**Kick-off: humanoid reception robot**

Our dealers want a humanoid reception robot for hospitals, banks and halls. It rolls up to visitors, talks with them, shows information on a screen, points the way and leads them there. It needs a face, a head that turns and nods, and two arms. We build service robots in short series, and expect 120 of these a year. That rules out hardened tooling for the body, and our few fitters work with hand tools.

**Size and driving**
- About 1.5 m tall, at most 700 mm wide with the arms down, at most 55 kg.
- Turns on the spot within an 800 mm circle.
- At least 1 m/s on the level. Climbs a 1:12 ramp and stays there without power.
- Stops within 0.5 m from its own top speed when the stop button is pressed or power fails.
- Sees people and obstacles ahead and to both sides.

**Power**
- 24 V, 7 hours at an average of 50 W.
- Charges from behind on our dock: 24 V, 8 A, two contacts 70 mm apart and 100 mm above the floor, infrared beacon on the centre line at 124 mm.

**Gestures**
- Head turns 40° each way.
- Either hand points ahead and outward at shoulder height, and waves. Payload 0.2 kg a hand; no gripping.

**Visitors**
- 13.3 inch touch screen; its housing takes VESA 75.
- No damage from 100 N against the screen, 100 N hanging on a shoulder, 110 N pushing back at shoulder height or 60 N sideways on the head.
- No toppling at a steady 50 N, 1.05 m up, from any side.
- No opening at the shoulders that traps a finger. Indoor use, IP20.

**Dealer service**
- The battery comes out without removing the body covers.
- The body covers come off with the arms in place.

The designer's answer:

## What the brief asks of the structure

The hard cases are a tall body on a small footprint, and visitors who lean on it. I budget 45 kg, but size the parts for 49 kg (481 N) in case it comes out heavier. Tipping is checked at 45 kg (441 N), because there a light robot is worse off.

- Ramp: 481 / 12 = 40 N along the slope.
- Push at the shoulder beam: 110 N × 0.86 m above the deck = 95 N m at the foot of the frame.
- Arm held level: an estimated 1.03 kg centred 0.23 m out, plus 0.2 kg at 0.42 m, gives 3.1 N m at the shoulder.

## Main choices

| Question | Chosen | Alternative | Why it loses |
|---|---|---|---|
| Driven axle | Two hub wheels under the middle | Axle 200 mm further back | The screen's corner would sweep a circle of about 1,050 mm |
| What carries the load | Steel chassis and deck, aluminium mast | Load-bearing shells | Covers couldn't come off without unloading the arms |
| Shoulder swing | Hollow shaft in two bearings | Servo directly in the joint | Its shaft would carry the hanging visitor, and the leads would run outside |
| Arm | Five axes, with a twist above the elbow | Four, without the twist | The elbow would bend in one plane only |
| Large shells | Vacuum-formed ABS | Injection moulding | It needs the tooling that the brief rules out |

## Staying upright and keeping grip

The 140 mm wheels stand 400 mm apart. Six castors stand ahead of and behind them: four at the corners, and one each at nose and tail, where the rounded base has the most room. With the nose castor trailing, its contact lies 204 mm ahead of the axle.

Rigidly fixed wheels would lift at the foot of a ramp. The nose and tail castors bridge it by 204 × 260 / 464 / 12 = 9.5 mm at the axle. Each wheel therefore hangs on a rocker that droops 5°, or 115 × sin 5° = 10.0 mm. A spring of 34 N presses it down: 34 × 205 / 115 = 61 N, plus about 30 N of its own weight, makes 90 N a wheel on level floor, and about 40 N remain at full droop.

Spring-applied brakes of 3 N m close when the stop button or a power failure cuts their current. They give 2 × 3 / 0.07 = 86 N, twice what the ramp asks. From 1.2 m/s they stop 49 kg in 1.2² × 49 / (2 × 86) = 0.41 m.

The battery lies on the chassis, which keeps the centre of mass low. With the whole weight on the nose castor, the chassis sees at most 481 × 209 / (216 × 4.76² / 6) = 123 MPa between the wheel openings, against 235.

## Shoulders that people hang on

Both shoulders and the neck share one drive: a planetary gear motor, a 20:80 spur stage and a hollow shaft in two 6805 bearings, 53.5 mm apart. A 100 N load on the shoulder puts 100 × 157 / 53.5 = 293 N on the outer bearing. The beam sees 100 × 198 / (78 × 4.76² / 6) = 67 MPa through its outer cable holes.

The 14 mm bore passes the servo plugs, which measure 12 × 4.5 mm and so 12.8 mm across corners. Two dowels, 34 mm apart, carry the torque into the nylon: 12 N m / 34 mm = 353 N each at peak. One seat is a round hole and the other a radial slot, so a small error in spacing doesn't stop assembly.

A hood on the stub, and a band under its servo, fill the slot in the shoulder ball over the whole lift.

## Torque, axis by axis

| Axis | Needs | Has, rated |
|---|---|---|
| Wheel, on the ramp | 40 × 0.07 / 2 = 1.4 N m | 3 |
| Shoulder swing | 3.1 N m | 6 |
| Shoulder lift | 3.1 N m | 3.9 |
| Twist, elbow | 9.81 × (0.44 × 0.125 + 0.2 × 0.204) = 0.9 N m | 1.5 |
| Wrist | 0.38 kg × 9.81 × 0.04 m = 0.15 N m | 1.5 |
| Head turn | acceleration only | 6 |
| Head nod | less than 1 kg × 9.81 × 0.15 m = 1.5 N m | 3.9 |

Lift, elbow and nod servos lie across their joints, with the next link on both horns. Twist and wrist servos lie along the limb. Two ball bearings carry the bending at the twist; the single one at the wrist carries the hand's weight, and the servo helps to keep the hand straight. The elbow bends inward at 0° of twist, forward at 90° and outward at 180°.

## Eyes, screen and cables

The lidar looks through a slot between tub and skirt. The drum that hides the inside blocks 2 × asin(149 / 245) = 75° behind it, which leaves 285°. A depth camera in the waist looks down at the floor ahead.

The screen hangs on two steel brackets that pass through a window in the yoke without touching it. Pressed near a corner, its 3 mm back plate sees 100 × 92.5 / (141 × 3.04² / 6) = 43 MPa.

The harness climbs through rubber grommets beside the mast. Leads enter the arms through the hollow shafts. In the twist joint the lead lies as a spiral of one turn, which winds in as the joint turns.

## Pieces and how they are made

| Pieces | Material | Process | What it asks of the shape |
|---|---|---|---|
| Trunk shells, tub, slot liner, crown, skull, screen case | ABS | vacuum forming, routing | draft, even wall, no undercuts |
| Visor | smoked polycarbonate | vacuum forming | shallow form |
| Arms, hands, face, collars, rings, hatch, lugs | PA12 | laser sintering | loose fits where long halves meet |
| Chassis, deck, shoulder beam, neck bridge, brackets | mild steel S235 | laser cutting, bending | bend radius of 1.3 × thickness |
| Shelves, head plate, nod arms | aluminium 5052-H32 | laser cutting, bending | the same |
| Mast | aluminium 6063-T6 | sawn extrusion | a screw port in each corner |
| Rockers, clevises | aluminium 6061-T6 | milling; sawing and slotting | straight profiles from bar |
| Housings, journals | aluminium 6061-T6 | turning | round, seats open to the tool |
| Hollow shafts, pinions | steel C45 | turning, hobbing | keyways |
| Large gears | aluminium 7075-T6 | hobbing, hard anodising | broached keyway |
| Rim | rubber | die cutting | flat strip |

Hub motors, castors, servos, gear motors, bearings, battery, computers, sensors and display are bought.

## Building it and opening it again

The base is built upward: castors, wheels, springs and posts on the chassis, the tub from below, then liner, deck and mast. Shoulder and neck drives are built on the bench. Forearm, elbow and hand are too, and the upper arm then closes round them and the stub.

The covers come off from the bottom up, with the screen unscrewed before the chest and the arms raised to bare the side screws. The front and rear covers and the shoulder rings part in one plane, so they pull off forward and backward past the arms. The side panels then come off sideways. The battery slides out behind a hatch with two screws.

## Check against the brief

| Target | Verdict |
|---|---|
| About 1.5 m tall | Met: 1,493 mm |
| 700 mm wide | Met: 613 mm |
| 55 kg | To be weighed: 45 kg budgeted, 49 kg allowed for |
| 800 mm turning circle | Met: under 2 × √(178² + 298²) = 694 mm |
| 1 m/s | Met: 980°/s on 140 mm wheels is 1.2 m/s |
| Climb and hold 1:12 | Torque and brakes suffice; grip to be tested |
| Stop in 0.5 m | To be tested on the level: 0.41 m plus the brakes' closing time. Missed down the ramp: 1.2² × 49 / (2 × (86 − 40)) = 0.77 m, and 0.53 m even from 1.0 m/s, so it must drive slower there |
| View ahead and to both sides | Met for people and what stands on the floor: 285°, about 0.17 m up. Missed for table tops at the sides, which need added sensors; ahead, the depth camera has to be tested on them |
| 7 h at 50 W | To be tested: 24 × 15 / 50 = 7.2 h, but only if a new pack gives its full capacity |
| Dock | Position met: contacts at ±35 mm and 100 mm up, receiver at 124 mm. The 8 A pass a 10 A fuse. The pack charges to about 29 V: the dock's maker must say whether it gives that, or a converter is needed |
| Head 40°, nodding | Met: 45°, and 20° down, 15° up |
| Talking | Four microphones and two loudspeakers provided; to be tested in a noisy hall |
| Pointing, waving, 0.2 kg | Met: swing 110° forward, lift 70°, elbow 80°; bent outward, the elbow makes up the 213 × cos 70° = 73 mm to shoulder height |
| 13.3 inch screen, VESA 75 | Met: 13.3 inch display, four holes 75 × 75 mm apart |
| Visitor loads | Missed: 110 N at the shoulders or 60 N on the head can tip it over. Strength to be tested. Steel and aluminium have margin: two mast screws take 95 / 0.066 / 2 = 720 N each, and the nod arms see 30 × 129 / 32.7 = 118 MPa of about 190. The nylon stub and neck cradle must prove themselves |
| 50 N without toppling | To be tested: sideways, 441 × 135 / 1,050 = 57 N with the castors swung inward, before tilt |
| Shoulder finger traps, IP20 | Hood and laps provided; to be tested with a probe |
| Battery and cover access | Met: the 126 mm pack passes 140 mm between the hatch's tabs, and the side panels end at 959 mm, below a level arm; the side screws and side panels need the arms raised |
| No hardened tooling, hand tools | Met for the shells. Clinch nuts, bushes, bearings and dowels need a press, or must be ordered fitted |

Weak spots, all still open:
- Sideways it rocks on its springs before it would topple, with the least margin of all directions. The wider castor base asked for below must mend this too.
- Full braking needs a friction of about 0.6, which a wet floor won't give. The top speed must come down to 1.0 m/s: 1.0² × 49 / (2 × 0.5) = 49 N then stop it in time, at a friction of about 0.3 before the brakes' closing time. Wet floors have to be tested.
- With the wheels braked, a steady 110 N backward tips the robot before it strains the frame: 441 × 220 / 1,063 = 91 N is enough with the tail castor swung inward. So are 441 × 135 / 1,371 = 43 N sideways on the head. 100 N square on the screen's top edge comes within 3% of it: 100 × 0.95 = 95 N m against 441 × 0.22 = 97. Swung inward, the castors must still stand at least 110 × 1,063 / 441 = 265 mm behind the axle and 60 × 1,371 / 441 = 187 mm to each side, plus what the tilt takes. That asks for a larger tub and skirt and more wheel droop, within the 700 and 800 mm limits.
- The arms have no brakes and sink without power. How fast has to be measured with the payload; if it can hurt a visitor, swing and lift need brakes.
- An ageing battery soon falls below 7 hours. It must be a 20 Ah pack, which lasts 7 hours down to 350 / 480 = 73% of its capacity, but weighs about 0.9 kg more and needs a larger cage.
- On the point of toppling, the nose or tail castor bears 481 N standing, above its rating of 392 N. All six must be rated for 60 kg; their height and swivelling room have to be checked.

## Too easily tipped to be released

The model that follows has none of the changes listed above yet. Base, castors, top speed, pack and the other open points hold up its release.

design.py (build123d, millimetres) builds the pieces and their assembly, and ends with product, the parts list, where each made piece names the folder of its shop programs. Its other words: bodies: what moves as one, the first standing still; joins: how the copies of a body hold; joints: a tree, each at 0 in the pose drawn; stops: copies that meet at the end of a range; couples: gears, screws, belts and cables; rolls: how it runs on the floor; springs: their two ends; cables: drawn only; order: each copy with the way it comes from, and how far; show: about six seconds of the product at work; along: threaded on before the wire is fixed; yearly: how many are made in a year; spec: the ratings, loads, sizes and flows of such a product; drives: what moves each axis; tools: tool points with their payload. Part 1 of 4:

FILE: design.py
"""Humanoid reception robot: 1.5 m tall, two driven wheels, a turning and nodding head, and two arms of five axes."""

import functools
import math
from bisect import bisect
from itertools import accumulate

from build123d import *


SIDES = (-1, 1)  # the robot faces -y: its right, then its left
FRONT, REAR = -1, 1
CUT, KEEP = Mode.SUBTRACT, Mode.INTERSECT
CLEAR = {3: 3.4, 4: 4.5, 5: 5.5, 6: 6.6, 8: 9}  # clearance holes for metric screws
PILOT = 2.3  # for 2.9 mm tapping screws in nylon
BOND = 0.15  # glue line

# Formed shells. A row of a skin: z, half width, depth to the front, depth to the rear, fullness in front and behind, then y and x of its middle.
WALL, SEAM, LEAN = 3, 0.8, 0.046  # LEAN: 2.6 degrees of draft each way from the parting plane
TRUNK = [(156, 253, 246, 284, 2.9, 2.28), (166, 262, 256, 290, 2.9, 2.28), (180, 271, 266, 296, 2.9, 2.28), (200, 274, 267, 296, 2.9, 2.28), (235, 269, 257, 285, 2.95, 2.26), (290, 255, 239, 261, 3, 2.24),
         (360, 226, 210, 226, 3, 2.25), (440, 190, 177, 184, 3, 2.3), (520, 161, 154, 149, 2.95, 2.3), (600, 141, 143, 123, 2.9, 2.3),
         (680, 132, 145, 108, 2.85, 2.3), (760, 134, 153, 102, 2.77, 2.3), (840, 144, 162, 106, 2.7, 2.3), (920, 156, 168, 116, 2.65, 2.35),
         (1000, 165, 169, 128, 2.6, 2.5), (1075, 172, 162, 135, 2.5, 2.6), (1140, 182, 147, 134, 2.4, 2.65), (1180, 180, 126, 127, 2.3, 2.65),
         (1206, 167, 98, 116, 2.1, 2.5), (1228, 130, 68, 99, 2, 2.3), (1243, 80, 45, 72, 2, 2), (1253, 36, 26, 34, 2, 2)]
TUB = [(10, 279, 283, 302, 2.6, 2.15), (80, 276, 280, 298, 2.6, 2.15), (142, 273, 277, 295, 2.6, 2.15), (153, 271, 275, 293, 2.6, 2.15),
       (160, 265, 269, 287, 2.6, 2.15), (168, 254, 258, 276, 2.6, 2.15), (176, 242, 246, 264, 2.6, 2.15)]
TUB_Z, RIM_H, RIM_W = (34, 158), 8, 9
LINER_T, LINER_R, LINER_Y, LINER_TOP = 2, 150, 55, 193  # the drum behind the lidar slot
SKIRT_Z, BELT_Z, TRUNK_TOP = 182, 556, 1242
# Seams, as (across, z) seen from 45 degrees beside the front or the rear
WAVE = {FRONT: [(-193, 382), (-144, 372), (-95, 382), (-45, 401), (3, 421), (57, 434), (117, 437), (175, 430)],
        REAR: [(-200, 378), (-152, 378), (-80, 381), (0, 394), (71, 418), (107, 430), (134, 435), (175, 436)]}
PANEL = {FRONT: [(-62, 540), (-59, 629), (-59, 705), (-55, 770), (-45, 821), (-30, 866), (-12, 904), (13, 932), (52, 953), (100, 959)],
         REAR: [(-32, 540), (-20, 640), (-10, 740), (8, 840), (36, 910), (66, 946), (104, 959)]}
YOKE = [(-167, 976), (-119, 970), (-71, 976), (-17, 994), (16, 1012), (44, 1034), (71, 1060), (92, 1085), (112, 1118)]
ARMHOLE = {FRONT: [(135, 1087), (114, 1102), (102, 1140), (115, 1178), (135, 1192)],
           REAR: [(135, 1096), (112, 1091), (87, 1102), (73, 1140), (89, 1178), (113, 1189), (135, 1184)]}
SKIRT_GRILLE = dict(z=272, rings=6, pitch=6.2, d=3.5)
CHEST_GRILLE = dict(z=923, rows=(13, 16, 19, 20, 21, 20, 19, 16, 13), pitch=7, rise=6, d=3.5)
VENT = dict(z=262, rings=4, pitch=7, d=4.5)  # behind the fan
SONAR_Z, SONAR_D = 349, 33
SCOOP = ((411, 32), (474, 17), (506, 17))  # z and radius of the depth camera's window
SCOOP_ROWS = ((-154, 446, 64, 25), (-176, 433, 88, 50), (-208, 421, 80, 61))  # y, z, height, width
CAMERA_AT, CAMERA_TILT, CAMERA = (0, -163, 462), 13, (90, 20, 20)
CAMERA_HOLES, CAMERA_SOCKET, CAMERA_GAP = (-2, -36), -19, 1  # up its back, and round it in the hood
# Shell screws as (z, degrees round from the front), on both sides
SCREWS = {"skirt": (216, 87), "rear skirt": (216, 140), "waist": (513, 82.5), "rear waist": (513, 140), "panel": (758, 84.5), "panel rear": (758, 130),
          "bib": (1051, 84), "yoke": (1051, 30), "back": (1051, 140), "spine": (758, 165)}
SHOULDER_SCREWS = ((1232, 83), (1215, 84.5))  # on top of each shoulder
# Tongues behind the seams, as (z, degrees round from the front), by the shells that they are bonded to in a jig
TONGUES = {"lower front": [(398, 30), (437, 70)], "lower rear": [(423, 110), (380, 160)], "breast": [(992, 40), (1039, 62), (BELT_Z, 0)], "back": [(BELT_Z, 180)],
           "panel": [(957, 72), (956, 104), (600, 22.5), (600, 148.5), (BELT_Z, 62), (BELT_Z, 112)]}
TONGUE = dict(w=22, l=40, t=3, crown=150)
COLLAR = dict(half=100, front=108, rear=90, thick=2.5, hole=66)
NOTCH = (COLLAR["half"] + SEAM / 2, COLLAR["front"] + SEAM / 2)
COLLAR_RIM = dict(lap=6, depth=10.5)  # of the front collar, under the yoke
DISH = (116, 86, 44, 22, 12)  # the front collar's own depths at the trunk's last rows

# Chassis
HEAVY, SHEET, THIN = 4.76, 3.04, 2.28
CHASSIS_Z, CHASSIS_R = 70, 258
CHASSIS_TOP = CHASSIS_Z + HEAVY
WHEEL_D, WHEEL_W, TRACK, AXLE_D, AXLE_FLAT = 140, 45, 400, 16, 6.5
# The pivot lies low, so that driving and braking change a wheel's load by only 0.38 of their force.
ROCKER_X, ROCKER_W, PIVOT, PIVOT_D, CLAMP_Y, CLAMP_T = 160, 19.05, (-115, 44), 10, 17, 12.7
TAIL_Z, TAIL_END, TAIL_SLOT, SPRING_Y = (94.1, 104), 104, (22, 11), 90
SPRING_TRAVEL = (-5, 4)  # degrees of droop and of bump: the wheels keep the floor while nose and tail castor bridge the foot of a 1:12 ramp
SPRING = dict(wire=1.8, outer=20, active_coils=11, free_length=69, fitted_length=48)  # 34 N: each wheel bears 90 N, and 300 N stay on the castors
CLEVIS = dict(w=50.8, l=34, h=38.1, gap=19.2, floor=7, flare=1, screws=((17.5, 11), (-17.5, -11)))
BUSH_D, LEAD_IN, CLAMP_L, AXLE_SEAT = 14, 0.5, 52, WHEEL_D / 2 - AXLE_FLAT + 1.5
ROCKER_THREAD, SPRING_THREAD, LINER_THREAD, POST_THREAD, CONTACT_THREAD = (6, 14, 18), (6, 14, 18), (4, 8, 11), (8, 20, 25), (5, 9, 12)  # size, length, drilled depth
SPRING_POSTS = [(side * ROCKER_X, SPRING_Y) for side in SIDES]
NOSE_CASTER, TAIL_CASTER = (0, -224), (0, 240)
CASTERS = [*((s * x, y) for x, y in ((158, -182), (155, 176)) for s in SIDES), NOSE_CASTER, TAIL_CASTER]  # as far out as they can swivel inside the rim
CASTER = dict(d=50, trail=20, plate=60, holes=46)
CASTER_SEAT, CASTER_SINK, SUNK_HEAD = 70, 11.5, 11.2  # the battery slides over the tail castor's screws (ISO 10642 M5): their seat in the chassis, countersinks and heads
POSTS = [(s * 80, y) for y in (-35, 145) for s in SIDES]
POST_HEX, SPRING_HEX, DECK_Z, DECK_R = 19.05, 22.225, 195, 220
DECK_TOP = DECK_Z + HEAVY
BATTERY, BATTERY_Y, BATTERY_PLUG = (126, 196, 66), 130, (26, 14, 28, 8)  # the plug's width, height, length, and depth in the pack
STRAP_Y, STRAP_W, STRAP_T, STRAP_FOOT = 105, 40, 1.52, 14
BATTERY_FRONT, BATTERY_BACK = BATTERY_Y - BATTERY[1] / 2, BATTERY_Y + BATTERY[1] / 2
HATCH, HATCH_Z, HATCH_Y, HATCH_SCREW = dict(w=188, sill=72, r=2.3), 108, 262, 79  # the opening in the back of the tub, and the tabs behind it
PAD, PAD_AT, PAD_SQUEEZE = (20, 20, 4), (44, 124), 1
LIDAR_Y, LIDAR_Z, LIDAR_D, LIDAR_HOLES, STAND_SCREW = -190, 138, 76, 40, 58
TUB_LUGS, LUG_REACH = (-113, -62, 62, 113), 52
CONTACT_X, CONTACT_Z, CONTACT_Y, RECEIVER_Z, RECEIVER_D = 35, 100, 284, 124, 12
CONTACT = dict(hex=15.875, head=12, shank=9, wall=4)
REST_W, REST_Y = 60, -252  # the deck's tongue under the nose of the skirt
IMU_AT = (0, -95)
FLANGED = {"driver": (96, 150, 31, 4), "computer": (100, 130, 36, 4), "router": (56, 80, 22, 3)}  # width, length, height, screws
DRIVER_AT, COMPUTERS_AT, ROUTER_AT = (-148, 25, 0), ((148, 25, 0), (0, -135, 90)), (92, -20, 0)
POWER_BOARD, POWER_AT, JOINT_BOARD, JOINT_Z, BOARD_T, BOARD_EDGE, STANDOFF = (190, 124), (0, 156), (140, 60), 855, 1.6, 5, 12
POWER_PLUGS = {"battery": (-68, -53), "wheels": (-70, 53), "joints": (-49, 55), "switch": (-30, 55), "stop": (-15, 55), "right brake": (13, 55), "left brake": (25, 55), "gauge": (38, 55),
               "receiver": (53, 55), "control": (68, 55), "dock": (18, -54), "socket": (38, -54), "plugged": (62, -54),
               "fan": (88, 30), "motion": (88, 18), "router": (88, 6), "display": (88, -6), "talk": (88, -18), "lidar": (88, -30)}
JOINT_PLUGS = {"supply": (-60, 5), "serial": (-60, -11), "right motor": (29, 19), "right lift": (42, 19), "right arm": (55, 19), "neck motor": (29, 0), "neck": (55, 0),
               "left motor": (29, -19), "left lift": (42, -19), "left arm": (55, -19)}
MAIN_FUSE, FUSE_PEG = (-58, -41), 2.4
COUPLER = (26, 12, 10)
FAN, FAN_HOLES, SWITCH_X = 60, 50, 55

# Mast and shelves
MAST, MAST_WALL, MAST_Y, MAST_TOP, PORT = (50, 80), 6.5, -10, 1058, 7
SHELVES = {"waist": (494, 270, 250, -6), "middle": (739, 214, 200, -20), "chest": (1032, 270, 190, -12)}  # z, width, depth, y
TAB_W, LUG_DROP, LUG_SCREW, WIRE_HOLE, DECK_HOLE = 12, 20, 7, (50, 46, 30), (46, 70, 36)
MAST_HOLE, BEAM_HOLE, HEAD_HOLE = (940, 22), (50, 44, 22), (0, -48, 30)
BEAM_X, BEAM_W, BEAM_Y, BRIDGE_Y, BRIDGE_Z, BRIDGE_W = 90, 100, (-88, 96), (-62, 70), 1115, 76
BEAM_TOP = MAST_TOP + HEAVY
BRIDGE_SCREWS = [(s * 25, y) for y in (BRIDGE_Y[0] - 16, BRIDGE_Y[1] + 16) for s in SIDES]
STOP_Z, STOP_Y = 998, 116
STOP_HOLE, SWITCH_HOLE, SOCKET_HOLE, LIDAR_HOLE = 42, 25, 42, LIDAR_D + 4  # in the shells; two fingers turn the ring of the charging plug

# Screen
SCREEN, SCREEN_R, SCREEN_AT, SCREEN_LEAN = (356, 243), 24, (0, -252, 1084), 22
CASE_H, BEZEL_T, BEZEL_W, GLASS_T, GLASS_EDGE, VESA = 28, 6, 13, 2, 4, 75
BACK_PLATE, DISPLAY_HOLES, DISPLAY_T, SPACER, CLINCH_HOLE = (280, 150), (260, 130), 11.5, 15, 5.4
CASE_FLOOR = WALL + 0.1  # the formed and painted back comes out a little full
DISPLAY_BACK = CASE_FLOOR + SHEET + SPACER
CHEEK_L, CHEEK_SCREWS = 258, [(u, s * 15) for u in (214, 246) for s in SIDES]
CHEEK_W, ANGLE_L, SIDE_SCREWS = 94, 42, [(22, s * 34) for s in SIDES]
CHEST_WINDOW = (108, 118, 1066)
MICS, MIC_Z, MIC_D, SLIT, SCREEN_HOLE, CASE_DRAFT = (-105, -35, 35, 105), 16, 3, (80, 4), 40, 4
MIC_SEAL = (4, 12, 1.5)  # a foam ring between each microphone and its port

# Geared drive of both shoulders and the neck
BEARING = (25, 37, 7)  # 6805
SHAFT_R, SLIP_R, SEAT_BORE_R = BEARING[0] / 2 + 0.006, BEARING[0] / 2 - 0.007, BEARING[1] / 2 - 0.01  # its seats: k5, g6 and N7
HOUSING_L, HOUSING_D, HOUSING_FLANGE, HOUSING_PCD, SPIGOT = 58, 44, (62, 5), 54, 2.5
SHAFT_BORE, SHAFT_END, GEAR_SEAT, GEAR_FLAT, HUB_FACE, HUB_PCD, HUB_PILOT, HUB_GRIP = 14, -22, 24, 11, 67, 32, 20, 5.5
MODULE, GEAR_TEETH, PINION_TEETH, BACKLASH, GEAR_Z, SET_Z = 1, 80, 20, 0.1, (-21, -13), -8.8
KEY = dict(w=4, l=14, z=-13, floor=9.5, top=13.8)  # DIN 6885 A; floor and top of its ways, from the axis
MOTOR_KEY = dict(w=2, l=14, z=-13, floor=2.8, top=5)
DOWEL, DOWEL_PCD, HUB_T = (5, 14), 34, 7  # two dowels carry the torque from the hub into the nylon
DOWEL_DEPTH, DOWEL_SLOT = DOWEL[1] - HUB_T + 3, 5.4  # in the nylon: depth of both seats, and length of the second along the line of the dowels
HUB_RECESS = (HUB_PILOT / 2 + 0.1, 2.3)  # radius and depth of the nylon's pilot bore
CENTRES = MODULE * (GEAR_TEETH + PINION_TEETH) / 2
MOTOR_D, MOTOR_L, MOTOR_PCD, MOTOR_PILOT, MOTOR_SHAFT, PILOT_PLAY = 36, 70, 28, 18, 8, 0.03
# Bus servos: length ahead of and behind the axis, width, depth of the case, half span of the horns, case screws
BIG = dict(nose=17, tail=45, w=34, h=41, horn=26.5, disc=5.7, screws=(-30, 11))
SMALL = dict(nose=12, tail=33, w=25, h=32, horn=20.5, disc=4.2, screws=(-21, 8))
HORN_D, HORN_PCD, FORK_T, HEAD_SINK, PLAY = 20, 14, 3, 1, 0.2
BUS_PLUG = dict(w=12, t=4.5, l=10, depth=6, at=8)  # four poles, keyed; two ports lie in each servo's nose

# Arms: z up the link from its joint, +x outward
SKIN_T = 2
SHOULDER = (248, 16, 1140)
LIFTED, BENT = 3.5, 7.5  # degrees out at the shoulder and in at the elbow as the arm hangs
BALL_R, STUB_D, SLOT_END, SLOT_START, CAP_D, FORE_CAP = 54, 76, 195, 35, 32, 44
CAP_FLOOR = 47  # from the ball's centre to the floor under each of its caps
HOOD = dict(r=BALL_R - SKIN_T - 1, t=2.5, end=20, low=-24, screw=26)  # it fills the ball's slot over the whole lift
SLEEVE = dict(start=-74, screw=-67, back=10, barrel=-50)  # along the stub from the ball's centre
LINE_W, LINE_DEPTH, FORE_PANEL = 0.8, 0.6, dict(ring=22, top=8, low=-100, side=9)  # seams
SNAP = dict(bore=21, catch=11.5, end=13.8, barb=0.75, finger=1.05, root=2)  # of caps and arm plates
RING = dict(d=126, hole=84, face=185, boss=96, boss_face=190)
UPPER_L, UPPER_END, FORE_L, FORE_TOP = 213, -177, 122, 27
UPPER = [(-20, 34, 36, 36, 2, 2, 0, 3), (-50, 37, 39, 39, 2.1, 2.1, 0, 3), (-88, 44, 43, 43, 2.2, 2.2, 0, 0), (-130, 43, 42, 42, 2.2, 2.2, 0, 0),
         (-162, 41, 41, 41, 2.1, 2.1, 0, 0), (-172, 39, 39, 39, 2, 2, 0, 0), (-180, 34, 34, 34, 2, 2, 0, 0)]
FORE = [(35, 37, 39, 39, 2.2, 2.2, 0, 4), (5, 43, 44, 44, 2.2, 2.2, 0, 2), (-35, 49, 47, 47, 2.2, 2.2, 0, -2), (-80, 45, 44, 44, 2.15, 2.15, 0, -2),
        (-129, 38, 38, 38, 2, 2, 0, 0)]
ELBOW_RELIEF = [(-8, FORE_TOP), (-26, 8), (-35, -38), (-62, -62), (-62, 40), (62, 40), (62, FORE_TOP)]
PLATE = dict(z=(-132, -46), w=58, thick=4, snap=(44, 0, -89))
JOURNAL_L, JOURNAL_BORE = 9.5, 6  # of the wrist
# The twist joint, z from the elbow's pin: two bearings, and between them a chamber in which the lead lies as a spiral
TWIST = dict(foot=46, flange=(52, 3), seats=(54, 77), chamber=(63, 75), bore=20.5, floor=4, window=14, screws=(38, 22), neck=56)
ELBOW_R, ELBOW_DISC, ELBOW_BACK, TWIST_FACE, WRIST_FACE = 26, (64, 30, 35), 29, 85, 15
# Screws of the halves, x and z: two that close them, then pairs that draw them onto a bearing
UPPER_SCREWS = [(28, -68), (-27, -74), *((s * 27, z - UPPER_L) for z in (TWIST["chamber"][0] - 5, TWIST["chamber"][1] + 5) for s in SIDES)]
FORE_SCREWS = [(30, -48), (-20, -58), (27, -113), (-27, -113)]
HALF_GAP, HALF_PEG, HALF_SEAT = 0.6, (6, 1.8), 5
HALF_FREE, HALF_HOLE = 7, 3.6  # sockets and screw holes (ISO 273 coarse) with room for halves that shrink unequally
HAND = [(4, 37, 37, 37, 2, 2, 0, 0), (-25, 36, 40, 40, 2.1, 2.1, 0, 1), (-55, 29, 45, 44, 2.4, 2.4, 0, 6), (-80, 20, 45, 46, 3, 3, 0, 9), (-104, 16, 38, 42, 3, 3, 0, 11)]
WRIST_GAP, KNUCKLE_Z, GUARD, FINGER_X, FINGER_PITCH, FINGER_D, PEG = 2.5, -82, (17, -100), 6, 19, 18, (13, 9)
PEG_SCREW = (-8.3, PEG[1] / 2)  # x and z from a finger's root
THUMB_AT, THUMB_DROP = (-2, -44, -70), 38

# Head: y and z from the nod axis
NECK_Y, NOD_Z, HEAD_WALL, VISOR_T = -10, 1237, 2.5, 2
FULL_WALL = 0.05  # the formed crown and skull come out so much thicker
NECK = [(-54, 41, 41, 41, 2, 2), (-42, 47, 47, 47, 2, 2), (-24, 54, 54, 54, 2, 2), (5, 57, 57, 57, 2, 2), (32, 56, 56, 58, 2, 2), (56, 60, 55, 66, 2, 2.1), (80, 70, 52, 82, 2, 2.2), (100, 80, 50, 94, 2, 2.25)]
HELMET = [(140, 98, 156, 105, 2.3, 2.3), (168, 99, 156, 106, 2.3, 2.3), (197, 94, 147, 101, 2.3, 2.3), (222, 81, 127, 87, 2.25, 2.2), (241, 59, 95, 63, 2.1, 2.1),
          (252, 33, 53, 35, 2, 2), (256, 7, 11, 8, 2, 2)]
BROW = [(76, 82, 140, 89, 2.3, 2.3), (90, 87, 145, 94, 2.3, 2.3), (115, 94, 152, 101, 2.3, 2.3)]
JAW = [(14, 9, 7, 9, 2, 2, -88), (19, 24, 15, 24, 2, 2, -83), (31, 42, 34, 46, 2, 2, -73), (50, 60, 62, 62, 2.1, 2, -57), (75, 74, 88, 68, 2.25, 2.1, -39),
       (98, 81, 103, 66, 2.4, 2.2, -27), (120, 81, 108, 62, 2.4, 2.2, -23), (142, 80, 108, 60, 2.3, 2.2, -22)]
NOSE = [(73, 7, 3, 6, 2, 2, -125), (77, 14, 8, 9, 1.7, 2, -124), (83, 14, 14, 9, 1.6, 2, -124), (95, 10, 11, 9, 1.7, 2, -124), (112, 7, 7, 7, 2, 2, -126)]
LIPS = ((58, -117.7, 20), (51.5, -115, 17))  # z, y, half width
NECK_END, HELMET_Z, FACE_TOP = -37, (98, 256), 134
VISOR_TOP = [(-140, 194), (-108, 194), (-72, 192), (-32, 185), (3, 174), (36, 162)]  # seen from 45 degrees
VISOR_LOW = [(-140, 99), (-104, 99), (-67, 100), (-27, 106), (3, 112), (36, 120)]
VISOR_END = -57
TEMPLE = [(-49, 120), (-49, 165), (-33, 204), (13, 221), (55, 200), (70, 157), (60, 118), (27, 101), (-27, 101)]
TEMPLE_STEP = [(-40, 193), (-12, 205), (18, 208), (58, 192)]
EAR_TAB = [(-49, 120), (-20, 131), (0, 101), (-27, 101)]
TEMPLE_X, TEMPLE_R, EAR_AT, EAR_D, EAR_SEAT = 109, 210, (6, 137), 80, 104.6
EAR_BORE, EAR_LAND, TEMPLE_WEB = 66, 1.6, 2.5
HEAD_SCREW_Z, HEAD_SCREWS = 147, {"crown": (76, 84), "skull": (116, 98)}  # degrees round: each shell's own screw, then the one that also holds a temple
EYE_AT, EYE_WINDOW = (-108, 160), (70, 40)
FACE_SCREWS, NOD_SCREWS = [(s * x, y) for x, y in ((62, -28), (42, -84)) for s in SIDES], [(s * 13, v) for s in SIDES for v in (-8, 8)]


class Skin:
    """A smooth skin through rows of level sections, and the solids that lie a given depth inside it."""

    def __init__(self, rows, lean=0.0):
        self.rows, self.lean = sorted((*row, 0, 0)[:8] for row in rows), lean
        pairs = list(zip(self.rows, self.rows[1:]))
        steps = [math.hypot(b[0] - a[0], max(abs(v - u) for u, v in zip(a[1:4], b[1:4]))) for a, b in pairs]
        rates = [[(v - u) / h for u, v in zip(a, b)] for (a, b), h in zip(pairs, steps)]
        self.slopes, self.run = [rates[0], *rates], [0, *accumulate(steps)]
        for _ in range(30):  # settles to a cubic spline, whose curvature has no steps
            for k, (h, g) in enumerate(zip(steps, steps[1:])):
                self.slopes[k + 1] = [((3 * p - a) * g + (3 * q - b) * h) / (2 * (h + g)) for p, q, a, b in zip(rates[k], rates[k + 1], self.slopes[k], self.slopes[k + 2])]
            for end, near in ((0, 1), (-1, -2)):
                self.slopes[end] = [2 * p - a for p, a in zip(rates[end], self.slopes[near])]

    def on(self, s, turn):
        k = min(max(bisect(self.run, s) - 1, 0), len(self.rows) - 2)
        h = self.run[k + 1] - self.run[k]
        t = (s - self.run[k]) / h
        wa, wp, wb, wq = (1 + 2 * t) * (1 - t) ** 2, t * (1 - t) ** 2 * h, t * t * (3 - 2 * t), t * t * (t - 1) * h
        z, half, front, rear, full_front, full_rear, y, x = (wa * a + wp * p + wb * b + wq * q for a, b, p, q in zip(*self.rows[k:k + 2], *self.slopes[k:k + 2]))
        across, ahead = math.sin(math.radians(turn)), math.cos(math.radians(turn))
        deep, n = (front, full_front) if ahead > 0 else (rear, full_rear)
        r = (abs(across) ** n + abs(ahead) ** n) ** (-1 / n)
        return x + (half - self.lean * deep * abs(ahead) * r) * across * r, y - deep * ahead * r, z

    def facing(self, s, turn):
        u, v = ([b - a for a, b in zip(self.on(s - e, turn - f), self.on(s + e, turn + f))] for e, f in ((0, 0.01), (0.01, 0)))
        n = (u[1] * v[2] - u[2] * v[1], u[2] * v[0] - u[0] * v[2], u[0] * v[1] - u[1] * v[0])
        return tuple(c / math.hypot(*n) for c in n)

    def point(self, s, turn, depth=0):
        return tuple(p - depth * n for p, n in zip(self.on(s, turn), self.facing(s, turn))) if depth else self.on(s, turn)

    def station(self, z, turn, depth=0):
        """How far up the rows the skin reaches the height z."""
        low, high = 0, self.run[-1]
        below, above = (self.point(s, turn, depth)[2] - z for s in (low, high))
        if below >= 0 or above <= 0:
            return low if below >= 0 else high
        while True:
            s = (low * above - high * below) / (above - below)
            miss = self.point(s, turn, depth)[2] - z
            if abs(miss) < 0.002:
                return s
            low, below, high, above = (s, miss, high, above * 0.8) if miss < 0 else (low, below * 0.8, s, miss)

    def level(self, z, turn, depth=0):
        return (*self.point(self.station(z, turn, depth), turn, depth)[:2], z)

    def seat(self, z, turn, depth=0):
        """The plane that faces out of the skin at height z, turn degrees round from the front."""
        s = self.station(z, turn)
        normal = Vector(self.facing(s, turn))
        return Plane(self.point(s, turn, depth), x_dir=Vector(0, 0, 1).cross(normal), z_dir=normal)

    def tab(self, z, turn, wall, below, above):
        """The plane of a flat tab that just touches the inside of the wall."""
        seat, reach = self.seat(z, turn, wall), math.dist(self.level(z, turn + 1, wall), self.level(z, turn, wall))
        spots = [(z + v * seat.y_dir.Z, turn + u / reach) for u in span(TAB_W) for v in (-below, 0, above)]
        return seat.offset(min(seat.to_local_coords(Vector(self.level(*spot, wall))).Z for spot in spots))

    def heights(self, z0, z1, depth, count):
        low, high = self.station(z0, 90, depth), self.station(z1, 90, depth)
        return [z0, *(self.point(low + (high - low) * k / count, 90, depth)[2] for k in range(1, count)), z1]

    def ring(self, z, depth=0, around=48):
        return Wire(Edge.make_spline([self.level(z, 180 + 360 * k / around, depth) for k in range(around)], periodic=True, parameters=list(range(around + 1))))

    @functools.cache
    def solid(self, z0, z1, depth=0, count=12, around=48):
        return Solid.make_loft([self.ring(z, depth, around) for z in self.heights(z0, z1, depth, count)])

    def slim(self, z0, z1, depth=0, count=10):
        return self.solid(z0, z1, depth, count, 20)


trunk, helmet, skull = (Skin(rows, LEAN) for rows in (TRUNK, BROW + HELMET, NECK + HELMET))
tub_skin, upper_skin, fore_skin, hand_skin, jaw_skin, nose_skin = (Skin(rows) for rows in (TUB, UPPER, FORE, HAND, JAW, NOSE))
dish = Skin([(z, half, front, *rest) for (z, half, _, *rest), front in zip(TRUNK[-len(DISH):], DISH)], LEAN)
throat = Skin([*NECK[:-1], (104, 75, 50, 84, 2, 2), (142, 75, 48, 84, 2, 2)])


# Features: each works on the piece that is being built.

def block(xs, ys, zs, mode=Mode.ADD):
    add(Solid.make_box(*(abs(b - a) for a, b in (xs, ys, zs)), Plane((min(xs), min(ys), min(zs)))), mode=mode)


def rods(starts, way, d, length, mode=Mode.ADD):
    add([Solid.make_cylinder(d / 2, length, Plane(tuple(start), z_dir=way)) for start in starts], mode=mode)


def bores(starts, way, d, length):
    rods(starts, way, d, length, CUT)


def blind_threads(starts, way, d, length, depth):
    bores(starts, way, d, length)
    bores(starts, way, {4: 3.3, 5: 4.2, 6: 5, 8: 6.8}[d], depth)


def turned(profile, mode=Mode.ADD):
    """Revolves (radius, z) corners about z."""
    add(Solid.revolve(Face(Wire.make_polygon([(r, 0, z) for r, z in profile])), 360, Axis.Z), mode=mode)


def hexagon(across, z0, z1, mode=Mode.ADD, place=Plane.XY):
    prism(Face(Wire.make_polygon(circle(across / math.cos(math.pi / 6), first=0, count=6))), place.offset(z0), z1 - z0, mode)


def fingers(profile, headings, width):
    """Strips of a turned profile, width degrees wide."""
    strip = Solid.revolve(Face(Wire.make_polygon([(r, 0, z) for r, z in profile])), width, Axis.Z)
    return [Rot(0, 0, heading - width / 2) * strip for heading in headings]


def prism(face, plane, length, mode=Mode.ADD):
    add(Solid.extrude(plane * face, plane.z_dir * length), mode=mode)


def span(size):
    return -size / 2, size / 2


def circle(pcd, z=0, first=45, count=4, at=(0, 0)):
    return [(at[0] + pcd / 2 * math.cos(a), at[1] + pcd / 2 * math.sin(a), z) for a in (math.radians(first + 360 * k / count) for k in range(count))]


def corners(width, length, z=0, at=(0, 0)):
    return [(at[0] + s * width / 2, at[1] + t * length / 2, z) for t in SIDES for s in SIDES]


def aim(at, way):
    """A place whose z points that way."""
    return Location(Plane(tuple(at), z_dir=way))


def lead_ins(starts, way, d):
    """Chamfers the mouths of bores that run that way."""
    add([Solid.make_cone(d / 2 + LEAD_IN, d / 2 - LEAD_IN, 2 * LEAD_IN, Plane(tuple(start), z_dir=way)) for start in starts], mode=CUT)


def outline(*runs):
    """A face through corners (tuples) and smooth curves (lists of points)."""
    ends = [(run[0], run[-1]) if isinstance(run, list) else (run, run) for run in runs]
    curves = [Edge.make_spline([Vector(p) for p in run]) for run in runs if isinstance(run, list)]
    return Face(Wire([*curves, *(Edge.make_line(a[1], b[0]) for a, b in zip(ends, ends[1:] + ends[:1]))]))


def beside(curve, gap):
    """The curve moved to its left."""
    ways = [(Vector(b) - Vector(a)).normalized() for a, b in zip([curve[0], *curve], [*curve[1:], curve[-1]])]
    return [(u - gap * way.Y, z + gap * way.X) for (u, z), way in zip(curve, ways)]


def quarter(face, way, gap=SEAM / 2):
    """The room behind an outline that is seen from 45 degrees, in the left front or left rear quarter."""
    with BuildPart() as room:
        view = Plane.XZ.rotated((0, 0, 45))
        prism(face, view, 360)
        block((0, 400), (-gap, -400), (-100, 1400), KEEP)
        if way == REAR:
            mirror(about=Plane.XZ, mode=Mode.REPLACE)
    return room.part


def both_quarters(face, way, gap=SEAM / 2):
    with BuildPart() as room:
        add(quarter(face, way, gap))
        mirror(about=Plane.YZ)
    return room.part


def bend_radius(t):
    return 1.3 * t


def fold(edge, angle, width, t):
    """Adds a bend that starts at the plane's origin and runs on along its x; gives the plane of the flange after it."""
    centre = t + bend_radius(t) if angle > 0 else -bend_radius(t)
    section = Face(Wire.make_polygon([(0, -width / 2, 0), (0, width / 2, 0), (0, width / 2, t), (0, -width / 2, t)]))
    add(edge * Solid.revolve(section, abs(angle), Axis((0, 0, centre), (0, -math.copysign(1, angle), 0))))
    return Plane(edge.location * Pos(0, 0, centre) * Rot(0, -angle, 0) * Pos(0, 0, -centre))


def flange(edge, angle, width, length, t, corner=0):
    """Adds a bend and a straight flange; gives the flange's plane."""
    plane = fold(edge, angle, width, t)
    face = Face(Wire.make_polygon([(0, -width / 2), (length, -width / 2), (length, width / 2), (0, width / 2)]))
    prism(face.fillet_2d(corner, face.vertices().group_by(Axis.X)[-1]) if corner else face, plane, t)
    return plane


def edge_at(x, y, heading):
    return Plane(Pos(x, y) * Rot(0, 0, heading))


def pierce(plane, spots, d, t):
    bores([plane.from_local_coords((u, v, -0.5)) for u, v, *_ in spots], plane.z_dir, d, t + 1)


UP, DOWN, X, Y = Vector(0, 0, 1), Vector(0, 0, -1), Vector(1, 0, 0), Vector(0, 1, 0)


# Shells of the trunk: formed ABS, built about the middle of the floor.

ZONES = {"skirt": (174, 470), "waist": (350, 580), "flank": (530, 1140), "top": (940, 1246), "back": (530, 1246)}


def skin_of(zone, depth=0):
    z0, z1 = ZONES[zone]
    return trunk.solid(z0, z1, depth, {"skirt": 30, "back": 36, "top": 22, "flank": 18}.get(zone, 12))


def shell(room, zone):
    add(room)
    add(skin_of(zone), mode=KEEP)
    add(skin_of(zone, WALL), mode=CUT)


@functools.cache
def swell(z, turn):
    """How far a shell stands outside the skin's rows, where it rounds off the ridge at the parting."""
    seat = trunk.seat(z, turn)
    return round(seat.to_local_coords(trunk.ring(z).closest_points(seat.origin)[0]).Z, 2)


def screw_seats(*names):
    return [trunk.seat(z, side * turn, -swell(z, turn)) for z, turn in (SCREWS[name] for name in names) for side in SIDES]


def shoulder_seats(sides=SIDES):
    return [trunk.seat(z, side * turn) for side in sides for z, turn in SHOULDER_SCREWS]


def screw_holes(seats):
    """For M3 button heads, which bear flat on the ABS."""
    for seat in seats:
        bores([seat.offset(1).origin], -seat.z_dir, CLEAR[3], WALL + 3)


def grille_rings(z, rings, pitch, d):
    return [(0, z)] + [(x, z + v) for k in range(1, rings + 1) for x, v, _ in circle(2 * k * pitch, first=90, count=6 * k)]


def grille_rows(z, rows, pitch, rise, d):
    return [((k - (count - 1) / 2) * pitch, z + (i - len(rows) // 2) * rise) for i, count in enumerate(rows) for k in range(count)]


def service_seats():
    """Power switch and charging socket, beside the fan."""
    plane = service_plane()
    return [Plane(plane.location * Pos(0, side * SWITCH_X, 0)) for side in SIDES]


def socket_window():
    """In x and z, where the socket's axis leaves the shell."""
    x, _, z = service_seats()[1].offset(8).origin
    return Pos(x, z) * Face(Wire.make_circle(SOCKET_HOLE / 2))


def service_plane():
    seat = trunk.seat(VENT["z"], 180, WALL + 10)
    return Plane(seat.origin, x_dir=seat.y_dir, z_dir=seat.z_dir)


def make_skirt(way):
    with BuildPart() as piece:
        seam = beside(WAVE[way], -SEAM / 2)
        shell(both_quarters(outline(seam, (260, seam[-1][1]), (260, SKIRT_Z), (-260, SKIRT_Z), (-260, seam[0][1])), way), "skirt")
        screw_holes(screw_seats("skirt" if way == FRONT else "rear skirt"))
        holes = SKIRT_GRILLE if way == FRONT else VENT
        bores([(x, way * 320, z) for x, z in grille_rings(**holes)], Y * -way, holes["d"], 120)
        if way == FRONT:
            bores([(0, -300, SONAR_Z)], Y, SONAR_D + 2 * BOND, 120)
        else:
            bores([service_seats()[0].origin], service_plane().z_dir, SWITCH_HOLE, 30)
            prism(socket_window(), Plane.XZ.offset(-320), 100, CUT)
    return piece.part


def make_skirt_front():
    return make_skirt(FRONT)


def make_skirt_rear():
    return make_skirt(REAR)


def scoop_outline(grow=0):
    """The keyhole of the depth camera, in x and z."""
    (z0, r0), (z1, r1), (z2, _) = SCOOP
    slant = math.asin((r0 - r1) / (z1 - z0))
    foot, waist = ((((r + grow) * math.cos(slant)), z + (r + grow) * math.sin(slant)) for z, r in SCOOP[:2])
    with BuildSketch() as sketch:
        with BuildLine():
            ThreePointArc((-foot[0], foot[1]), (0, z0 - r0 - grow), foot)
            Polyline(foot, waist, (waist[0], z2))
            ThreePointArc((waist[0], z2), (0, z2 + waist[0]), (-waist[0], z2))
            Polyline((-waist[0], z2), (-waist[0], waist[1]), (-foot[0], foot[1]))
        make_face()
    return sketch.face()


def make_waist(way):
    with BuildPart() as piece:
        seam, top = beside(WAVE[way], SEAM / 2), BELT_Z - SEAM / 2
        shell(both_quarters(outline(seam, (seam[-1][0], top), (seam[0][0], top)), way), "waist")
        screw_holes(screw_seats("waist" if way == FRONT else "rear waist"))
        if way == FRONT:
            prism(scoop_outline(), Plane.XZ.offset(120), 140, CUT)
    return piece.part


def make_waist_front():
    return make_waist(FRONT)


def make_waist_rear():
    return make_waist(REAR)


@functools.cache
def make_side_panel_left():
    with BuildPart() as room:
        for way in (FRONT, REAR):
            seam = beside(PANEL[way], -SEAM / 2)
            add(quarter(outline(seam, (170, seam[-1][1]), (170, seam[0][1])), way, 0))
        split(bisect_by=Plane.XY.offset(BELT_Z + SEAM / 2))
    with BuildPart() as piece:
        shell(room.part, "flank")
        screw_holes(screw_seats("panel", "panel rear")[1::2])
    return piece.part


def mirrored(part):
    with BuildPart() as piece:
        add(part)
        mirror(about=Plane.YZ, mode=Mode.REPLACE)
    return piece.part


def make_side_panel_right():
    return mirrored(make_side_panel_left())


def armholes(way):
    curve = ARMHOLE[way]
    add(both_quarters(outline(curve, (170, curve[-1][1]), (170, curve[0][1])), way, 0), mode=CUT)


def make_chest():
    """The chest with its tapering bib."""
    low, high = beside(PANEL[FRONT], SEAM / 2), beside(YOKE, -SEAM / 2)[::-1]
    with BuildPart() as room:
        add(both_quarters(outline(low, (150, low[-1][1]), (150, high[0][1]), high, (high[-1][0], low[0][1])), FRONT))
        split(bisect_by=Plane.XY.offset(BELT_Z + SEAM / 2))
        armholes(FRONT)
    with BuildPart() as piece:
        shell(room.part, "flank")
        screw_holes(screw_seats("bib"))
        bores([(x, -200, z) for x, z in grille_rows(**CHEST_GRILLE)], Y, CHEST_GRILLE["d"], 70)
    return piece.part


def chest_window():
    with BuildSketch() as sketch, Locations((0, CHEST_WINDOW[2])):
        RectangleRounded(*CHEST_WINDOW[:2], 10)
    return sketch.face()


def make_yoke():
    """The breastplate behind the screen."""
    seam = beside(YOKE, SEAM / 2)
    with BuildPart() as room:
        add(both_quarters(outline(seam, (150, seam[-1][1]), (150, 1300), (seam[0][0], 1300)), FRONT))
        armholes(FRONT)
        with BuildSketch(Plane.XY.offset(1170)):
            Ellipse(*NOTCH)
        extrude(amount=100, mode=CUT)
        prism(chest_window(), Plane.XZ.offset(100), 100, CUT)
    with BuildPart() as piece:
        shell(room.part, "top")
        screw_holes(screw_seats("yoke") + shoulder_seats())
    return piece.part


def make_back():
    seam = beside(PANEL[REAR], SEAM / 2)
    with BuildPart() as room:
        add(both_quarters(outline(seam, (150, seam[-1][1]), (150, 1300), (-170, 1300), (-170, seam[0][1])), REAR))
        block(span(800), (0, 400), (BELT_Z + SEAM / 2, TRUNK_TOP), KEEP)
        armholes(REAR)
    with BuildPart() as piece:
        shell(room.part, "back")
        screw_holes(screw_seats("back", "spine"))
        bores([(0, 100, STOP_Z)], Y, STOP_HOLE, 50)
    return piece.part


def hatch_outline(gap, top):
    with BuildSketch() as sketch, Locations((0, HATCH["sill"] + gap)):
        Rectangle(HATCH["w"] - 2 * gap, top - HATCH["sill"] - gap, align=(Align.CENTER, Align.MIN))
        fillet(sketch.vertices().group_by(Axis.Y)[0], HATCH["r"])
    return sketch.face()


def make_tub():
    with BuildPart() as piece:
        add(tub_skin.solid(20, 168, 0, 20))
        add(tub_skin.solid(19, 169, WALL, 20), mode=CUT)
        block(span(700), span(700), TUB_Z, KEEP)
        prism(hatch_outline(0, TUB_Z[1] + 1), Plane.XZ.offset(-320), 70, CUT)  # the battery slides out here
    return piece.part


def make_rim():
    """The rubber edge under the tub."""
    with BuildPart() as piece:
        extrude(Face(tub_skin.ring(TUB_Z[0], 0.5), [tub_skin.ring(TUB_Z[0], 0.5 + RIM_W)]), amount=RIM_H, dir=DOWN)
    return piece.part


LINER_Z = TUB_Z[1] + BOND


def liner_drum(depth=0):
    """The drum down to the floor of the slot, with a round foot and 5 degrees of draft."""
    floor, foot = LINER_Z + LINER_T - depth, 6 + depth
    lean = math.radians(5)
    centre = (LINER_R + 6, floor + foot)
    toe, heel = (centre[0], floor), (centre[0] - foot * math.cos(lean), centre[1] - foot * math.sin(lean))
    top = (heel[0] - (LINER_TOP + 12 - heel[1]) * math.tan(lean), LINER_TOP + 12)
    with BuildPart() as drum:
        with BuildSketch(Plane.XZ):
            with BuildLine():
                RadiusArc(toe, heel, foot)
                Polyline(heel, top, (0, top[1]), (0, floor - 1), (toe[0], floor - 1), toe)
            make_face()
        revolve()
    return Pos(0, LINER_Y) * drum.part


def make_slot_liner():
    with BuildPart() as piece:
        add(Solid.extrude(Pos(0, 0, BOND) * Face(tub_skin.ring(TUB_Z[1], 0.6)), UP * LINER_T))
        add(liner_drum())
        add(liner_drum(LINER_T), mode=CUT)
        block(span(700), span(700), (LINER_Z, LINER_TOP), KEEP)
        bores([(0, LIDAR_Y, LINER_Z - 1)], UP, LIDAR_HOLE, 10)
        bores([(x, y, LINER_Z) for x, y in SPRING_POSTS], UP, CLEAR[5], LINER_T)
    return piece.part


# Fittings of the trunk, bonded to the shells: the tongues are ABS, the rest sintered nylon.

TONGUE_ARC = math.degrees(TONGUE["w"] / TONGUE["crown"])


def make_tongue():
    """A bowed strip of ABS that lies across a seam, bonded to one shell or to both."""
    crown, t = TONGUE["crown"], TONGUE["t"]
    with BuildPart() as piece:
        with BuildSketch(Plane.XZ):
            with BuildLine():
                CenterArc((0, -crown), crown - t / 2, 90 - TONGUE_ARC / 2, TONGUE_ARC)
            trace(line_width=t)
        extrude(amount=TONGUE["l"] / 2, both=True)
    return piece.part


def tongue_seat(z, turn):
    """As close behind the wall as the tongue's crown can lie."""
    seat, reach = trunk.seat(z, turn, WALL), Vector(trunk.level(z, turn + 1, WALL)) - trunk.level(z, turn, WALL)
    spots = [(z + v * seat.y_dir.Z, turn + u / reach.length) for u, v, _ in corners(TONGUE["w"], TONGUE["l"]) + corners(0, TONGUE["l"]) + corners(TONGUE["w"], 0) + corners(0, 0)]
    wall = [seat.to_local_coords(Vector(trunk.level(*spot, WALL))) for spot in spots]
    return seat.offset(min(p.Z + p.X ** 2 / (2 * TONGUE["crown"]) for p in wall) - 0.05)


def collar_blank(way, deep, lap=0):
    with BuildPart() as blank:
        with BuildSketch(Plane.XY.offset(1176)):
            Ellipse(COLLAR["half"] + lap, deep + lap)
            with Locations((0, NECK_Y)):
                Circle(COLLAR["hole"], mode=CUT)
        extrude(amount=80)
        block(span(300), (way * SEAM / 2, way * 200), (1170, 1270), KEEP)
    return blank.part


def make_collar_front():
    """Dished, so that the chin clears it at any turn and nod. Its rim is bonded under the yoke's edge."""
    with BuildPart() as rim:
        add(collar_blank(FRONT, COLLAR["front"], COLLAR_RIM["lap"]))
        add(trunk.solid(1172, 1246, WALL + BOND, 14), mode=KEEP)
        add(collar_blank(FRONT, COLLAR["front"]), mode=CUT)
    with BuildPart() as hollow:
        add(collar_blank(FRONT, COLLAR["front"], -COLLAR["thick"]))
        add(dish.solid(1183, 1252, 0, 14), mode=KEEP)
    with BuildPart() as piece:
        add(collar_blank(FRONT, COLLAR["front"]))
        add(dish.solid(1183, 1254, -COLLAR["thick"], 14), mode=KEEP)
        add(rim.part)
        add(trunk.solid(1168, 1241, COLLAR_RIM["depth"], 14, 32), mode=CUT)
        add(hollow.part, mode=CUT)
    return piece.part


def make_collar_rear():
    with BuildPart() as piece:
        add(collar_blank(REAR, COLLAR["rear"]))
        add(trunk.solid(1170, 1254, -COLLAR["thick"], 14, 32), mode=KEEP)
        add(trunk.solid(1168, 1252, -BOND, 14, 32), mode=CUT)
    return piece.part


@functools.cache
def shoulder_ring(way):
    """Parted like the shells, so that these come off with the arm in place."""
    rim, hole = RING["d"] / 2, RING["hole"] / 2
    with BuildPart() as cup:
        turned([(hole, RING["boss_face"] - 3), (hole, RING["boss_face"]), (RING["boss"] / 2 - 2, RING["boss_face"]), (RING["boss"] / 2, RING["face"]), (rim - 4, RING["face"] - 1),
                (rim, RING["face"] - 5), (rim, 130), (rim - 4, 130), (rim - 4, RING["face"] - 6), (rim - 6, RING["face"] - 4), (hole + 3, RING["face"] - 3)])
    with BuildPart() as piece:
        add(aim((0, *SHOULDER[1:]), X) * cup.part)
        block((0, 300), (way * SEAM / 2, way * 200), (1000, 1300), KEEP)
        add(trunk.solid(1050, 1230, -BOND, 14), mode=CUT)
    return piece.part


def make_shoulder_ring_front_left():
    return shoulder_ring(FRONT)


def make_shoulder_ring_rear_left():
    return shoulder_ring(REAR)


def make_shoulder_ring_front_right():
    return mirrored(shoulder_ring(FRONT))


def make_shoulder_ring_rear_right():
    return mirrored(shoulder_ring(REAR))

CAMERA_PLANE = Plane(Pos(CAMERA_AT) * Rot(90 + CAMERA_TILT, 0, 0))  # z looks ahead and down
CAMERA_SCREWS = [(0, v, -CAMERA[2] - SHEET) for v in CAMERA_HOLES]


def slot_face(length, width, middle=0):
    with BuildSketch() as sketch, Locations((0, middle)):
        SlotOverall(length, width, rotation=90)
    return sketch.face()


def make_camera_hood():
    """The brow over the depth camera and the scoop that clears its view of the floor. The camera stands free in it."""
    length, width, _ = CAMERA
    scoop = lambda grow: Solid.make_loft([(Plane.XZ.offset(-y - grow) * slot_face(tall + 2 * grow, wide + 2 * grow, z)).outer_wire() for y, z, tall, wide in SCOOP_ROWS])
    opening = slot_face(length + 2 * CAMERA_GAP, width + 2 * CAMERA_GAP)
    with BuildPart() as brow:
        add(Solid.make_loft([(CAMERA_PLANE.offset(-36) * slot_face(92, 44, 38)).outer_wire(), (CAMERA_PLANE.offset(-1) * slot_face(84, width + 7, 38)).outer_wire()]))
        add(trunk.solid(400, 590, -BOND, 8), mode=CUT)
    with BuildPart() as piece:
        prism(scoop_outline(-BOND), Plane.XZ.offset(140), 90)
        add(trunk.solid(360, 560, -0.8, 8), mode=KEEP)
        with BuildPart(mode=Mode.PRIVATE) as behind:
            add(trunk.solid(365, 555, 7, 8))
            add(scoop(SKIN_T + 0.5), mode=CUT)
        add(behind.part, mode=CUT)
        add(scoop(0), mode=CUT)
        add(brow.part)
        prism(slot_face(length + 10, width + 8, -1), CAMERA_PLANE.offset(-8), 8)
        prism(opening, CAMERA_PLANE.offset(-40), 80, CUT)
        add(Solid.extrude(CAMERA_PLANE.offset(0.5) * slot_face(length / 2, width + 1.8 * CAMERA_GAP, -length / 4 - CAMERA_GAP), Y * 40), mode=CUT)  # the cover slides over the camera's foot
    return piece.part


def make_skirt_rest():
    """Bonded in the nose of the skirt."""
    low, high = DECK_Z - PLAY, DECK_TOP + PLAY
    with BuildPart() as piece:
        block(span(REST_W + 30), (REST_Y + 10, REST_Y - 30), (low - 8, high + 8))
        add(trunk.solid(176, 230, WALL + BOND, 6), mode=KEEP)
        prism(outline((REST_Y, low), (REST_Y + 6, low), (REST_Y + 11, low - 3), (REST_Y + 11, high + 3), (REST_Y + 6, high), (REST_Y, high)), Plane.YZ.offset(-REST_W / 2 - 1), REST_W + 2, CUT)
    return piece.part


@functools.cache
def make_shoulder_strip_left():
    """Bonded under the back's edge."""
    seats = shoulder_seats([1])
    with BuildPart() as room:
        add(trunk.solid(1186, 1244, WALL + 3, 8, 32))
        for seat in seats:
            rods([seat.origin], -seat.z_dir, 8, 11, CUT)
    with BuildPart() as piece:
        block((seats[0].origin.X - 10, seats[1].origin.X + 4), (-17, 20), (1196, 1250))
        add(trunk.solid(1184, 1246, WALL + 0.08, 12), mode=KEEP)
        add(room.part, mode=CUT)
        for seat in seats:
            bores([seat.origin], -seat.z_dir, PILOT, 12)
    return piece.part


def make_shoulder_strip_right():
    return mirrored(make_shoulder_strip_left())


# Loudspeakers: frame, screw centres and the plane of each baffle
SPEAKERS = {"skirt": dict(frame=(92, 92), holes=(78, 78), cone=(80, 80), at=trunk.seat(SKIRT_GRILLE["z"], 0, 17)),
            "chest": dict(frame=(168, 72), holes=(154, 58), cone=(150, 56), at=trunk.seat(CHEST_GRILLE["z"], 0, 26))}


def make_baffle(name, z0, z1):
    size = SPEAKERS[name]
    with BuildPart() as piece:
        with BuildSketch(size["at"]):
            RectangleRounded(size["cone"][0] + 10, size["cone"][1] + 10, size["cone"][1] / 2 + 4)
            with Locations(corners(*size["holes"])):
                Circle(5)
            RectangleRounded(size["holes"][0], size["holes"][1], 2)
            RectangleRounded(size["cone"][0] + 2, size["cone"][1] + 2, size["cone"][1] / 2, mode=CUT)
        extrude(amount=40)
        add(trunk.solid(z0, z1, WALL + BOND, 10), mode=KEEP)
        bores([size["at"].from_local_coords(p) for p in corners(*size["holes"])], size["at"].z_dir, PILOT, 8.5)
    return piece.part


def make_skirt_baffle():
    return make_baffle("skirt", 210, 340)


def make_chest_baffle():
    return make_baffle("chest", 860, 990)


def lug_places():
    seats = [tub_skin.seat(CHASSIS_Z, turn, WALL + BOND) for turn in TUB_LUGS]
    return [Pos(s.origin.X, s.origin.Y, CHASSIS_Z) * Rot(0, 0, math.degrees(math.atan2(s.z_dir.Y, s.z_dir.X))) for s in seats]


def make_tub_lug():
    """Bonded in the tub and screwed to the chassis from below."""
    with BuildPart() as piece:
        with BuildSketch(Plane.XZ):
            Polygon((0, 0), (-LUG_REACH - 8, 0), (-LUG_REACH - 8, -6), (-LUG_REACH + 8, -6), (-4, -28), (1.1, -28), align=None)
        extrude(amount=8, both=True)
        bores([(-LUG_REACH, 0, 0)], DOWN, CLEAR[4], 6)
    return piece.part


def contact_places():
    """At the inner end of each contact, z outward."""
    return [Location(Plane((side * CONTACT_X, CONTACT_Y, CONTACT_Z), x_dir=X, z_dir=Y)) for side in SIDES]


HATCH_SCREWS = [(side * HATCH_SCREW, HATCH_Y, HATCH_Z) for side in SIDES]
PAD_Y = BATTERY_BACK + PAD[2] - PAD_SQUEEZE


def make_battery_hatch():
    """Closes the back of the tub, holds the battery in and carries the dock's contacts and receiver."""
    contacts, (x, z) = [place.position for place in contact_places()], PAD_AT
    with BuildPart() as room:
        add(tub_skin.solid(58, 168, WALL, 20))
        rods(HATCH_SCREWS, Y, 14, 40, CUT)
        rods(contacts, Y, 25, 20, CUT)
        rods([(0, CONTACT_Y, RECEIVER_Z)], Y, RECEIVER_D + 5, 20, CUT)
        for side in SIDES:
            block((side * (x - PAD[0] / 2), side * (x + PAD[0] / 2)), (PAD_Y, PAD_Y + 3), (z - PAD[1] / 2, z + PAD[1] / 2), CUT)
            block((side * (x + PAD[0] / 2 - 3), side * (x + PAD[0] / 2)), (PAD_Y, 310), (z - PAD[1] / 2, z + PAD[1] / 2), CUT)
            block((side * (x - PAD[0] / 2), side * (x + PAD[0] / 2)), (PAD_Y, 310), (z + PAD[1] / 2 - 3, z + PAD[1] / 2), CUT)
    with BuildPart() as piece:
        prism(hatch_outline(SEAM / 2, TUB_Z[1] - SEAM / 2), Plane.XZ.offset(-310), 310 - BATTERY_BACK)
        add(tub_skin.solid(60, 166, 0, 20), mode=KEEP)
        add(room.part, mode=CUT)
        bores(HATCH_SCREWS, Y, CLEAR[4], 4)
        bores([Vector(p) + Y * 4 for p in HATCH_SCREWS], Y, 8.5, 40)
        bores(contacts, Y, CONTACT["shank"] + 2 * PLAY, CONTACT["wall"])
        for place in contact_places():
            hexagon(CONTACT["hex"] + 2 * PLAY, CONTACT["wall"], 20, CUT, Plane(place))
        bores([(0, CONTACT_Y, RECEIVER_Z)], Y, RECEIVER_D + 2 * BOND, 20)
    return piece.part


# Screen: z out of the glass, from the back of the case.

SCREEN_PLANE = Plane(Pos(SCREEN_AT) * Rot(90 - SCREEN_LEAN, 0, 0) * Pos(0, 0, -CASE_H - BEZEL_T))


def case_body(depth=0, top=CASE_H):
    """The drafted tray, as wide as the bezel at its rim."""
    inset = lambda z: depth + (CASE_H - z) * math.tan(math.radians(CASE_DRAFT))
    with BuildPart() as tray:
        for z in (depth, top):
            with BuildSketch(Plane.XY.offset(z)):
                RectangleRounded(SCREEN[0] - 2 * inset(z), SCREEN[1] - 2 * inset(z), SCREEN_R - inset(z))
        loft(ruled=True)
        fillet(tray.edges().group_by(Axis.Z)[0], 7 - depth)
    return tray.part


def make_screen_case():
    with BuildPart() as piece:
        add(case_body())
        add(case_body(WALL, CASE_H + 1), mode=CUT)
        bores(corners(VESA, VESA) + corners(*DISPLAY_HOLES), UP, CLEAR[4], WALL)  # VESA 75, and the display's screws
        bores([(0, 0, 0)], UP, SCREEN_HOLE, WALL)
        bores([(x, -SCREEN[1] / 2 - 1, MIC_Z) for x in MICS], Y, MIC_D, 8)
        with BuildSketch(Plane.YZ), Locations((0, MIC_Z)):
            SlotOverall(*SLIT)
        extrude(amount=SCREEN[0], both=True, mode=CUT)
    return piece.part


def make_screen_plate():
    """Carries the display, and a hand that leans on it, to the brackets."""
    with BuildPart() as piece:
        with BuildSketch():
            RectangleRounded(*BACK_PLATE, 8)
            Circle(SCREEN_HOLE / 2 + 4, mode=CUT)
            with Locations(corners(VESA, VESA) + corners(*DISPLAY_HOLES)):
                Circle(CLEAR[4] / 2, mode=CUT)
        extrude(amount=SHEET)
    return piece.part


def make_screen_bezel():
    with BuildPart() as piece:
        with BuildSketch():
            RectangleRounded(*SCREEN, SCREEN_R)
            RectangleRounded(SCREEN[0] - 2 * BEZEL_W, SCREEN[1] - 2 * BEZEL_W, SCREEN_R - BEZEL_W, mode=CUT)
        extrude(amount=BEZEL_T)
        with BuildSketch(Plane.XY.offset(BEZEL_T - GLASS_T)):
            RectangleRounded(SCREEN[0] - 2 * GLASS_EDGE, SCREEN[1] - 2 * GLASS_EDGE, SCREEN_R - GLASS_EDGE)
        extrude(amount=GLASS_T, mode=CUT)
    return piece.part


def make_screen_neck():
    """Covers the screen's brackets."""
    def sleeve(depth, past):
        with BuildPart() as part:
            with BuildSketch(Plane.XZ.offset(125 - past)), Locations((0, CHEST_WINDOW[2])):
                RectangleRounded(CHEST_WINDOW[0] + 20 - 2 * depth, CHEST_WINDOW[1] + 26 - 2 * depth, 18 - depth)
            with BuildSketch(SCREEN_PLANE.offset(past - 0.6)):
                RectangleRounded(116 - 2 * depth, 116 - 2 * depth, 14 - depth)
            loft(ruled=True)
        return part.part

    with BuildPart() as piece:
        add(sleeve(0, 0))
        add(sleeve(SKIN_T, 0.5), mode=CUT)
        add(trunk.solid(970, 1170, -BOND, 8), mode=CUT)
        bores([(cheek_places()[0] * Pos(u, v, 60)).position for u, v in SIDE_SCREWS], X, 10, MAST[0] + 120)  # a driver reaches the screen's four screws
    return piece.part


# Head, built about the nod axis: the face is sintered nylon, crown and skull are formed ABS.

def make_face_piece():
    """Face, jaw and throat."""
    with BuildPart() as room:
        add(throat.slim(NECK_END - 2, FACE_TOP - 2.5, SKIN_T))
        add(jaw_skin.slim(20, FACE_TOP - 2.5, SKIN_T))
        rods([(x, y, FACE_TOP) for x, y in FACE_SCREWS], DOWN, 8, 11, CUT)
    with BuildPart() as piece:
        add(throat.slim(NECK_END, FACE_TOP + 3))
        add(jaw_skin.slim(JAW[0][0], FACE_TOP + 5, 0, 14))
        add(nose_skin.slim(NOSE[0][0], 110))
        for z, y, half in LIPS:
            with BuildSketch(Plane.XY.offset(z), mode=Mode.PRIVATE) as lip, Locations((0, y)):
                Ellipse(half, 6)
                Rectangle(60, 10, align=(Align.CENTER, Align.MIN), mode=CUT)
            add(Solid.revolve(lip.sketch.face(), 360, Axis((0, y, z), X)))
        block(span(200), (-200, -SEAM / 2), (-50, FACE_TOP), KEEP)
        add(room.part, mode=CUT)
        with BuildSketch(Plane.XY.offset(FACE_TOP - 4)):
            RectangleRounded(68, 230, 25)
            RectangleRounded(106, 150, 20)
        extrude(amount=5, mode=CUT)
        bores([(x, y, FACE_TOP) for x, y in FACE_SCREWS], DOWN, PILOT, 9)
        bores([(0, -45, -9)], -Y, 5, 15)
    return piece.part


def head_seats(name, k, depth=0):
    return [(helmet if name == "crown" else skull).seat(HEAD_SCREW_Z, side * HEAD_SCREWS[name][k], depth) for side in SIDES]


def head_holes(name):
    screw_holes(head_seats(name, 0) + head_seats(name, 1))


def make_crown():
    with BuildPart() as piece:
        add(helmet.solid(HELMET_Z[0] - 4, HELMET_Z[1], 0, 18, 32))
        block(span(300), (-200, -SEAM / 2), (HELMET_Z[0], 300), KEEP)
        add(helmet.solid(HELMET_Z[0] - 3, HELMET_Z[1] - HEAD_WALL, HEAD_WALL, 18, 32), mode=CUT)
        edge = beside(VISOR_LOW, 0.5)
        add(both_quarters(outline([*edge[:-1], (28, 118.5), (44, 117), (57, 103), (64, 80)], (edge[0][0], 80)), FRONT), mode=CUT)
        with BuildSketch(Plane.XZ.offset(80)), Locations((0, EYE_AT[1])):  # the camera's window
            SlotOverall(*EYE_WINDOW)
        extrude(amount=100, mode=CUT)
        head_holes("crown")
    return piece.part


def make_skull():
    with BuildPart() as piece:
        add(skull.solid(NECK_END - 4, HELMET_Z[1], 0, 30, 32))
        block(span(300), (SEAM / 2, 200), (NECK_END, 300), KEEP)
        add(skull.solid(NECK_END - 3, HELMET_Z[1] - HEAD_WALL, HEAD_WALL, 30, 32), mode=CUT)
        head_holes("skull")
    return piece.part


def make_visor():
    with BuildPart() as piece:
        add(both_quarters(outline(VISOR_LOW, VISOR_TOP[::-1]), FRONT))
        block(span(300), (-200, VISOR_END), (80, 220), KEEP)
        add(helmet.solid(94, 210, -BOND - VISOR_T, 8, 32), mode=KEEP)
        add(helmet.solid(95, 208, -BOND, 8, 32), mode=CUT)
    return piece.part
